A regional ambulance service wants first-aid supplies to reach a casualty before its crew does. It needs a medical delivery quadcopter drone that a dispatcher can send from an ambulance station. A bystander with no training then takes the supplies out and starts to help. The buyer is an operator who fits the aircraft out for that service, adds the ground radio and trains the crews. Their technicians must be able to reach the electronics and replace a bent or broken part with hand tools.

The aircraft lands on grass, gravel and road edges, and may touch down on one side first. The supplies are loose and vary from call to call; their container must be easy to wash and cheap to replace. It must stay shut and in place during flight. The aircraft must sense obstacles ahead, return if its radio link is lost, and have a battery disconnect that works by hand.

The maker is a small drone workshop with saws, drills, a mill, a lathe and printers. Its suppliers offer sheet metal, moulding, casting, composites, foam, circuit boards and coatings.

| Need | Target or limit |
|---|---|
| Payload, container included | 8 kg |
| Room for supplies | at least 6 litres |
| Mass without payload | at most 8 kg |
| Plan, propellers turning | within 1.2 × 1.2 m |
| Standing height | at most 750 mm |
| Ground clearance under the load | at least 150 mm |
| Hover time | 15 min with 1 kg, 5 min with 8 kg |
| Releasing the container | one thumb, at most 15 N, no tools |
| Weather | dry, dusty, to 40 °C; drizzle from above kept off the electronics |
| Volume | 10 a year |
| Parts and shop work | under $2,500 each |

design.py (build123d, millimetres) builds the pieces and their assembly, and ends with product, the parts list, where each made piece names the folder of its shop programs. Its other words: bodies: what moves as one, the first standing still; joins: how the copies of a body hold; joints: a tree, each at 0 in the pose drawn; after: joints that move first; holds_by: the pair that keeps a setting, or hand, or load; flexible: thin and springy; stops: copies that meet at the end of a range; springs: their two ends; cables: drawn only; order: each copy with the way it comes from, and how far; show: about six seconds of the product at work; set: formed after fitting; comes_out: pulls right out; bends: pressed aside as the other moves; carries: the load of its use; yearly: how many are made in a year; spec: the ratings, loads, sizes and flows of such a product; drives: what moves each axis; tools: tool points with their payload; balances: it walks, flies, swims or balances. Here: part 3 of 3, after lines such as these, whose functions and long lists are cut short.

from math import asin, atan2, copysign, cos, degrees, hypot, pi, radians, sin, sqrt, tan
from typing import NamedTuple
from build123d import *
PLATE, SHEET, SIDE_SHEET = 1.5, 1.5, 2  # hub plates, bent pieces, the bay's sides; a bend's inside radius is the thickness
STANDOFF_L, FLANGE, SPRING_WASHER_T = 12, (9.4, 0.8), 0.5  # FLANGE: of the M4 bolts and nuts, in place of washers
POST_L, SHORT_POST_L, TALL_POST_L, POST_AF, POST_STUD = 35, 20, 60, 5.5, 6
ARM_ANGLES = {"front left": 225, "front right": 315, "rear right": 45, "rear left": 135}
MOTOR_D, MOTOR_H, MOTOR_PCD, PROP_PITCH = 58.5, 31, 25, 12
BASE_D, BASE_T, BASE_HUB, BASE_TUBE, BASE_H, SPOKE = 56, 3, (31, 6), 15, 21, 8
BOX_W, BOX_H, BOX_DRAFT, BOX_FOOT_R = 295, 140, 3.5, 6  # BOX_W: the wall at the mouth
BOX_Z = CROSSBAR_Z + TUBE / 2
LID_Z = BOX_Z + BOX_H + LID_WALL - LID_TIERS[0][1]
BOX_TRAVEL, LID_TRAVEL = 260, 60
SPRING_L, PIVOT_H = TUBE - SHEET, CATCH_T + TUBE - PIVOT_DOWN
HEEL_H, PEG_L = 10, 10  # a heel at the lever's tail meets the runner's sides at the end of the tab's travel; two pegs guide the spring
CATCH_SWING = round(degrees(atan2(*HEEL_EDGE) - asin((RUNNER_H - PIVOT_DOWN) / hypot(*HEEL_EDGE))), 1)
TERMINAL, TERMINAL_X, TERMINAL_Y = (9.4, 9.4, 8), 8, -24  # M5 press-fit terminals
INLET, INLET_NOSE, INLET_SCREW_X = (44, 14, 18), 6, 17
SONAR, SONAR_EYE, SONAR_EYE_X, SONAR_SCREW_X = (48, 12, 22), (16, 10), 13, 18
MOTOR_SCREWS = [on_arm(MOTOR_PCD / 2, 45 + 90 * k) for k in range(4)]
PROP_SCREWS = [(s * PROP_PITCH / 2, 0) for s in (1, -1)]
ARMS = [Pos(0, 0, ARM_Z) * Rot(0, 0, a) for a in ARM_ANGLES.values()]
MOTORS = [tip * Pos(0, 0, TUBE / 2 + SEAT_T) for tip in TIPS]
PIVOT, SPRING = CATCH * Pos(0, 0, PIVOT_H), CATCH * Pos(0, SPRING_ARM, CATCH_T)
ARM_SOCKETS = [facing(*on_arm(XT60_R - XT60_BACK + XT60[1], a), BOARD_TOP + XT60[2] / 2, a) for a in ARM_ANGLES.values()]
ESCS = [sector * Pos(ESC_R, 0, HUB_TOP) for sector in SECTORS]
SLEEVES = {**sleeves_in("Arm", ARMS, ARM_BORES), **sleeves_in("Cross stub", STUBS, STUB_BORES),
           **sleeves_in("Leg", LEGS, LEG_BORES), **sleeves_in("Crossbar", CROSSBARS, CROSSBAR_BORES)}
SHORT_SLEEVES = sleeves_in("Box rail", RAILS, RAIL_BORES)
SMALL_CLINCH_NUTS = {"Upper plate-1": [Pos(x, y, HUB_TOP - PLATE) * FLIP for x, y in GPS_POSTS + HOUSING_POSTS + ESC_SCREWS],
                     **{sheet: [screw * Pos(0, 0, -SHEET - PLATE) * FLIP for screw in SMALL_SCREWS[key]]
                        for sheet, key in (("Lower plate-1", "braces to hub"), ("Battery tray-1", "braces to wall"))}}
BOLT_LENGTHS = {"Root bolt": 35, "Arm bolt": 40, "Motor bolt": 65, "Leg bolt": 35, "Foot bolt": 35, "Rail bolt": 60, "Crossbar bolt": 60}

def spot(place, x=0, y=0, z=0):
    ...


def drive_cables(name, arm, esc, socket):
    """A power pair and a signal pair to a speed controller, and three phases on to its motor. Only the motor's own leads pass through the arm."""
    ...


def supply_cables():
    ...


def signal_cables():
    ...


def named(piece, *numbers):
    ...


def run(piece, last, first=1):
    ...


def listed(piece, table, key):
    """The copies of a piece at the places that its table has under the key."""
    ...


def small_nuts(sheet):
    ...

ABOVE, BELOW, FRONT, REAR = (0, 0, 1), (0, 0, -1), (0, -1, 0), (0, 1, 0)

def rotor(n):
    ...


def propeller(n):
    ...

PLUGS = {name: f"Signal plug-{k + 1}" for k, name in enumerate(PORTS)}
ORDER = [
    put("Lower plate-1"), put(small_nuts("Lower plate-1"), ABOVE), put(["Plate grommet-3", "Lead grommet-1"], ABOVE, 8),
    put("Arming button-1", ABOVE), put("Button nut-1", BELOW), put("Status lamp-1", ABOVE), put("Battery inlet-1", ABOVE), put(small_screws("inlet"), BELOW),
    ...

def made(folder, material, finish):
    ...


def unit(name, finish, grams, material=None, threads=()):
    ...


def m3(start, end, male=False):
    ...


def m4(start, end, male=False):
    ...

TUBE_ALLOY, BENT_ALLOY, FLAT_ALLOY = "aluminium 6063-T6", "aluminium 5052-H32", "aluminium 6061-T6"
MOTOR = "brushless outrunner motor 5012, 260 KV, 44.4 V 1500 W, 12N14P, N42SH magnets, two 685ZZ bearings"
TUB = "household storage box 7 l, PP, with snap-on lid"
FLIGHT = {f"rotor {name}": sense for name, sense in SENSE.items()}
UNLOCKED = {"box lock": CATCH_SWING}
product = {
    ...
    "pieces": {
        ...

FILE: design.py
        "Deck": made("deck", "ABS", "black plastic"),
        "Power board": made("power_board", "FR4", "green"),
        "Sleeve": made("sleeve", FLAT_ALLOY, "aluminium"),
        "Short sleeve": made("short_sleeve", FLAT_ALLOY, "aluminium"),
        "Box": unit(TUB, "#dde3e4 plastic", 228, "PP"),  # box and lid are translucent
        "Lid": {**unit(TUB, "#c9d0f2 plastic", 107, "PP"), "flexible": True},
        "Motor base": unit(MOTOR, "#16171a paint", 20, "aluminium", [m3((x, y, 0), (x, y, BASE_HUB[1])) for x, y in MOTOR_SCREWS]),
        "Stator core": unit(MOTOR, "steel", 78, "electrical steel M270-35A"),  # a stack of insulated 0.35 mm laminations
        "Stator winding": unit(MOTOR, "copper", 36),
        "Motor bearing outer ring": unit(MOTOR, "steel", 1.4),  # with its balls and shields
        "Motor bearing inner ring": unit(MOTOR, "steel", 0.6),
        "Rotor bell": unit(MOTOR, "#16171a paint", 18, "aluminium", [m3((x, y, MOTOR_H), (x, y, MOTOR_H - 8)) for x, y in PROP_SCREWS]),
        "Rotor flux ring": unit(MOTOR, "#16171a paint", 50, "mild steel S235"),
        "Rotor magnets": unit(MOTOR, "nickel", 18),
        "Motor shaft": unit(MOTOR, "stainless steel", 5),
        "Motor clip": unit(MOTOR, "steel", 0.1),
        "Anticlockwise propeller": unit("carbon propeller 17 x 5.8 CCW, to 75 N", "#15171c plastic", 27),
        "Clockwise propeller": unit("carbon propeller 17 x 5.8 CW, to 75 N", "#15171c plastic", 27),
        "Speed controller": unit("ESC 60 A, 12S, on a heat plate, with current limit and active braking", "black plastic", 26),
        "Phase connector": unit("bullet connector 3.5 mm, 60 A, sleeved", "black plastic", 1.4),
        "Battery": unit("LiPo battery pack 12S 44.4 V 8 Ah 25C, with protection and thermistor", "#1b1c22 plastic", 1950),
        "Battery strap": unit("hook-and-loop battery strap 20 x 350", "black fabric", 6, "fabric"),
        "Battery plug": unit("EC5 anti-spark plug, female, keyed, 120 A, 150 A peak", "#2f33a8 plastic", 9),
        "Charge plug": unit("EC3 charging plug, female, 60 A", "#2f33a8 plastic", 5),
        "Balance plug": unit("JST PHD 14-way plug", "black plastic", 0.6),
        "Battery inlet": unit("EC5 panel inlet, male, shrouded and keyed, 120 A, 150 A peak", "#8c1d2c plastic", 14, None, [m3((s * INLET_SCREW_X, 0, 0), (s * INLET_SCREW_X, 0, 6)) for s in (1, -1)]),
        "Fuse": unit("MIDI bolt-down fuse 100 A 70 V", "black plastic", 4),
        "Board terminal": unit("press-fit board terminal M5, 16 pins, 160 A", "nickel", 4.6, "brass",
                               [{"male": False, "d": 5, "pitch": 0.8, "from": [0, 0, TERMINAL[2]], "to": [0, 0, 0.4]}]),
        "Cable lug": unit("tubular cable lug 10 mm2, M5, barrel insulated with adhesive heat-shrink", "nickel", 4, "copper"),
        "Arm socket": unit("XT60PW-F board socket 45 A", "yellow plastic", 4),
        "Arm plug": unit("XT60-M plug 45 A", "yellow plastic", 3),
        "Signal socket": unit("JST GH 6-way board socket", "white plastic", 0.3),
        "Current sensor": unit("board current sensor 200 A, Hall type, 5 V 0.1 W", "black plastic", 3),
        "Signal plug": unit("JST GH plug", "white plastic", 0.2),
        "Flight controller": unit("flight controller 5 V 2 W, with inertial unit and barometer", "#d9772b plastic", 35),
        "Control receiver": unit("2.4 GHz control receiver 5 V 0.3 W", "black plastic", 15),
        "Telemetry radio": unit("telemetry radio 5 V 0.5 W", "dark grey plastic", 24),
        "GPS and compass": unit("GPS receiver with compass 5 V 0.5 W", "white plastic", 32),
        "Collision sensor": unit("ultrasonic range sensor 5 V 0.1 W", "black plastic", 14, None, [m3((s * SONAR_SCREW_X, 0, 0), (s * SONAR_SCREW_X, 6, 0)) for s in (1, -1)]),
        "Buzzer": unit("piezo buzzer 5 V", "black plastic", 4),
        "Arming button": unit("push button switch 7 mm, 5 V 0.1 A", "red plastic", 3, None, [{"male": True, "d": 7, "pitch": 0.75, "from": [0, 0, -PLATE], "to": [0, 0, 3]}]),
        "Button nut": unit("panel nut M7 x 0.75", "nickel", 0.6, None, [{"male": False, "d": 7, "pitch": 0.75, "from": [0, 0, 0], "to": [0, 0, 1.8]}]),
        "Status lamp": {"bought": "LED 5"},
        "Foot tie": unit("cable tie 4.8 x 370", "white plastic", 2, "PA6"),
        "Trimmed foot tie": unit("cable tie 4.8 x 300", "white plastic", 2, "PA6"),
        **{name: unit(f"hexagon spacer M3 x {length}, male and female", "aluminium", grams, "aluminium",
                      [m3((0, 0, 0), (0, 0, -POST_STUD), True), m3((0, 0, length), (0, 0, length - 9))])
           for name, length, grams in (("Post", POST_L, 2.4), ("Short post", SHORT_POST_L, 1.4), ("Tall post", TALL_POST_L, 4.1))},
        "Arm grommet": unit("grommet 10 x 13 x 0.8 with a 3 mm collar", "black rubber", 0.5, "rubber EPDM"),
        "Hub grommet": unit("grommet 10 x 13 x 2.3", "black rubber", 0.6, "rubber EPDM"),
        "Lead grommet": unit("grommet 10 x 13 x 1.5", "black rubber", 0.5, "rubber EPDM"),
        "Plate grommet": unit("grommet 18 x 22 x 1.5", "black rubber", 1.2, "rubber EPDM"),
        "Rivet": {**unit("blind rivet 3.2 x 6, ISO 15977", "aluminium", 0.3, "aluminium"), "set": True},
        "Stop rivet": {**unit("blind rivet 3.2 x 6, ISO 15977, set on a grip of 2.8", "aluminium", 0.3, "aluminium"), "set": True},
        "Pivot pin": unit("clevis pin 4 x 50 with a groove for an E-clip", "stainless steel", 5.4, "stainless steel 304"),
        "Pivot clip": {"bought": "DIN6799 3.2", "flexible": True},
        "Clinch nut": {"bought": "CLINCH M4"},
        "Small clinch nut": {"bought": "CLINCH M3"},
        "Board standoff": {"bought": f"STANDOFF M3x{STANDOFF_L}"},
        "Spring peg": {"bought": f"STANDOFF M3x{PEG_L}"},
        "Terminal screw": {"bought": "ISO7380 M5x8"},
        "Spring washer": {"bought": "DIN137 M5"},
        "Bay screw": {"bought": "ISO7380 M4x8"},
        "Small screw": {"bought": "ISO7380 M3x6"},  # with a nylon patch, and fitted dry: eight pass through the ABS decks
        "Motor screw": {"bought": "ISO10642 M3x8"},
        "Propeller screw": {"bought": "ISO7380 M3x12", "finish": "blackened steel"},
        "Housing screw": {"bought": "ISO10642 M3x16"},
        **{name: {"bought": f"ISO7380 M4x{BOLT_LENGTHS[name]}", "finish": "stainless steel"} for name in ("Root bolt", "Arm bolt")},
        **{name: unit(f"flanged button head screw M4x{BOLT_LENGTHS[name]}, fully threaded", finish, grams, None, [m4(0, -BOLT_LENGTHS[name], True)])
           for name, finish, grams in (("Leg bolt", "stainless steel", 4.1), ("Foot bolt", "stainless steel", 4.1),
                                       ("Rail bolt", "blackened steel", 6.5), ("Crossbar bolt", "blackened steel", 6.5))},
        "Motor bolt": unit(f"pan head screw DIN 7985 M4x{BOLT_LENGTHS['Motor bolt']}, fully threaded", "blackened steel", 5.8, None, [m4(0, -BOLT_LENGTHS["Motor bolt"], True)]),
        "Lock nut": unit("flanged nylon-insert nut DIN 6926 M4", "zinc steel", 1.3, None, [m4(0, 4)]),
    },
    "bodies": {"frame": ["Lower plate-1"],
               **{name: [*rotor(n), propeller(n), f"Propeller cap-{n}", *named("Propeller screw", 2 * n - 1, 2 * n)] for n, name in enumerate(FLIGHT, 1)},
               "box": ["Box-1"], "lid": ["Lid-1"], "box lock": ["Box catch-1", "Spring peg-1"]},
    # Screws and posts without a lock nut or spring washer take thread locker; at the printed covers, one made for plastics.
    "joins": [
        *([nut, sheet, "press"] for sheet in SMALL_CLINCH_NUTS for nut in small_nuts(sheet)),
        *([standoff, "Upper plate-1", "press"] for standoff in run("Board standoff", 4)),
        *([f"Clinch nut-{n}", f"Bay side-{(n + 1) // 2}", "press"] for n in range(1, 5)),
        ["Spring peg-1", "Box catch-1", "press"], ["Spring peg-2", "Box runner-1", "press"],
        # A drop of retaining compound keeps each sleeve on its seat while its bolt is out
        *([sleeve, tube, "glue"] for piece, table in (("Sleeve", SLEEVES), ("Short sleeve", SHORT_SLEEVES)) for tube in table for sleeve in listed(piece, table, tube)),
        *([f"Tip pad-{n}", f"Cross stub-{n}", "glue"] for n in range(1, 9)),
        *([socket, "Power board-1", "solder"] for socket in [*run("Arm socket", 4), "Signal socket-1", "Current sensor-1"]),
        *([terminal, "Power board-1", "press"] for terminal in run("Board terminal", 3)),
        # The plugs are held by their sprung contacts or latches, and pull out by hand
        *([f"Arm plug-{n}", f"Arm socket-{n}", "press"] for n in range(1, 5)),
        ["Battery plug-1", "Battery inlet-1", "press"],
        *([plug, {"at receiver": "Control receiver-1", "at radio": "Telemetry radio-1", "at board": "Signal socket-1"}.get(name, "Flight controller-1"), "press"]
          for name, plug in PLUGS.items()),
        # Double-sided tape, and a drop of adhesive at the lamp
        *([a, b, "glue"] for a, b in (("Damping pad-1", "Deck-1"), ("Flight controller-1", "Damping pad-1"), ("Control receiver-1", "Upper plate-1"),
                                      ("Telemetry radio-1", "Upper plate-1"), ("GPS and compass-1", "Deck-2"), ("Buzzer-1", "Battery tray-1"),
                                      ("Status lamp-1", "Lower plate-1"), ("Battery mat-1", "Battery tray-1"), ("Housing gasket-1", "Hub band-1"))),
        # The straps close with hook and loop
        *([strap, other, "tie"] for strap in run("Battery strap", 2) for other in ("Battery-1", "Battery tray-1")),
        *([tie, f"Foot-{n}", "tie"] for n in (1, 2) for tie in [*run("Foot tie", 2 * n, 2 * n - 1), f"Trimmed foot tie-{n}"]),
        *([f"Foot-{n}", f"Skid-{n}", "glue"] for n in (1, 2)),  # contact adhesive keeps the foam from creeping along the skid
    ],
    "joints": [
        *({"name": name, "type": "hinge", "on": "frame", "moves": name, "at": list(motor.position), "axis": [0, 0, 1]} for name, motor in zip(FLIGHT, MOTORS)),
        {"name": "box lock", "type": "hinge", "on": "frame", "moves": "box lock", "at": list(PIVOT.position), "axis": [1, 0, 0], "range": [0, CATCH_SWING]},
        # The strips keep lid and box from rising more than 1.2 mm; the barbs lap the rib by 5.7.
        {"name": "box", "type": "slide", "on": "frame", "moves": "box", "at": [0, 0, BOX_Z], "axis": list(FRONT), "range": [0, BOX_TRAVEL], "after": UNLOCKED, "comes_out": True,
         "holds_by": ["Box catch-1", "Box-1"]},
        {"name": "lid", "type": "slide", "on": "box", "moves": "lid", "at": [0, 0, LID_Z], "axis": list(ABOVE), "range": [0, LID_TRAVEL],
         "after": {**UNLOCKED, "box": BOX_TRAVEL}, "comes_out": True, "holds_by": ["Lid-1", "Box-1"]},
    ],
    "stops": [{"joint": "box", "at": 0, "between": ["Box-1", "Box stop-1"]}, {"joint": "lid", "at": 0, "between": ["Lid-1", "Box-1"]},
              {"joint": "box lock", "at": 0, "between": ["Box catch-1", "Crossbar-1"]}, {"joint": "box lock", "at": CATCH_SWING, "between": ["Box catch-1", "Box runner-1"]}],
    "springs": [{"copy": "Catch spring-1", "from": ["box lock", list(SPRING.position)], "to": ["frame", list(spot(SPRING, z=SPRING_L))]}],
    "bends": [["Lid-1", "Box-1"]],
    # Direct drive at 0.0367 N m an ampere and 0.13 ohm, 25 A rated. The speed controllers limit it to 35 A, which gives 8,600 rpm and 61 N.
    # With the rated 8 kg, thrust is 1.63 times the weight at 44.4 V less the sag of 45 milliohm, and 1.5 times on a pack near empty; with 5.2 kg it is twice the weight.
    # Hover with 8 kg takes 0.76 N m and 21.5 A a motor, loses 60 W in its winding, and lasts about seven minutes.
    "drives": [{"joint": name, "by": [f"Motor base-{n}", f"Rotor bell-{n}"], "rated": 0.89, "peak": 1.25, "speed": 51600, "brake": False} for n, name in enumerate(FLIGHT, 1)],
    "tools": [{"on": "Box-1", "at": [0, 0, BOX_Z + BOX_H / 2], "payload_kg": 8}],
    "balances": True,
    "carries": [{"on": ["Box-1"], "newtons": 80}],
    # 44.4 V rail: battery (200 A), 8 AWG pair, EC5 plug (the isolator, 120 A, 150 A peak), 8 AWG pair, screw terminals (160 A), 100 A fuse, current sensor (200 A), the power board.
    #   Hover takes 22 A with a 1 kg kit and 60 A with 8 kg; all motors at their rating take under 100 A, and at their limit 140 A, which the fuse bears for minutes.
    #   Each motor: XT60 (45 A) on the board, 14 AWG pair, 60 A speed controller (35 A), three bullets, three 14 AWG phases in its arm. No encoders; the controller brakes.
    # 5 V rail: the power board's step-down converter, 3 A, and with the battery's voltage and current sense four cores to the flight controller (0.7 A in all).
    #   Speed controllers: outputs 1 to 4, a signal and ground pair each. Control receiver: RC input, three cores. Telemetry radio: serial 1, four cores.
    #   GPS and compass: CAN, four cores. Collision sensor: I2C, four cores. Buzzer, status lamp and arming button: safety port, a pair each.
    # Stop: the arming button or the radio's kill switch cuts all four outputs, and a speed controller that gets no pulses switches off its motor.
    #   It disarms on landing. Pulling the EC5 plug cuts the supply. A lost link or a low battery brings it home.
    # The battery's charging pair hangs under the bay, and its balance lead lies along the tray's lip.
    "cables": [*supply_cables(), *signal_cables(), *(c for k, name in enumerate(ARM_ANGLES) for c in drive_cables(name, ARMS[k], ESCS[k], ARM_SOCKETS[k - 1]))],
    "order": ORDER,
    "show": [
        {"move": {name: 360 * sense for name, sense in FLIGHT.items()}, "seconds": 0.8},
        {"move": {name: 2520 * sense for name, sense in FLIGHT.items()}, "seconds": 2.2, "steady": True},
        {"move": {name: 2880 * sense for name, sense in FLIGHT.items()}, "seconds": 0.8},
        {"move": UNLOCKED, "seconds": 0.4}, {"move": {"box": BOX_TRAVEL}, "seconds": 1.2}, {"move": {"box lock": 0, "lid": LID_TRAVEL}, "seconds": 0.8},
    ],
    "spec": {"grams": 6300,
             "volts": 44.4, "watts": 6200,
             "loads": [{"on": f"Motor plate-{n}", "newtons": 61, "way": list(ABOVE)} for n in (1, 2, 3, 4)]},
}
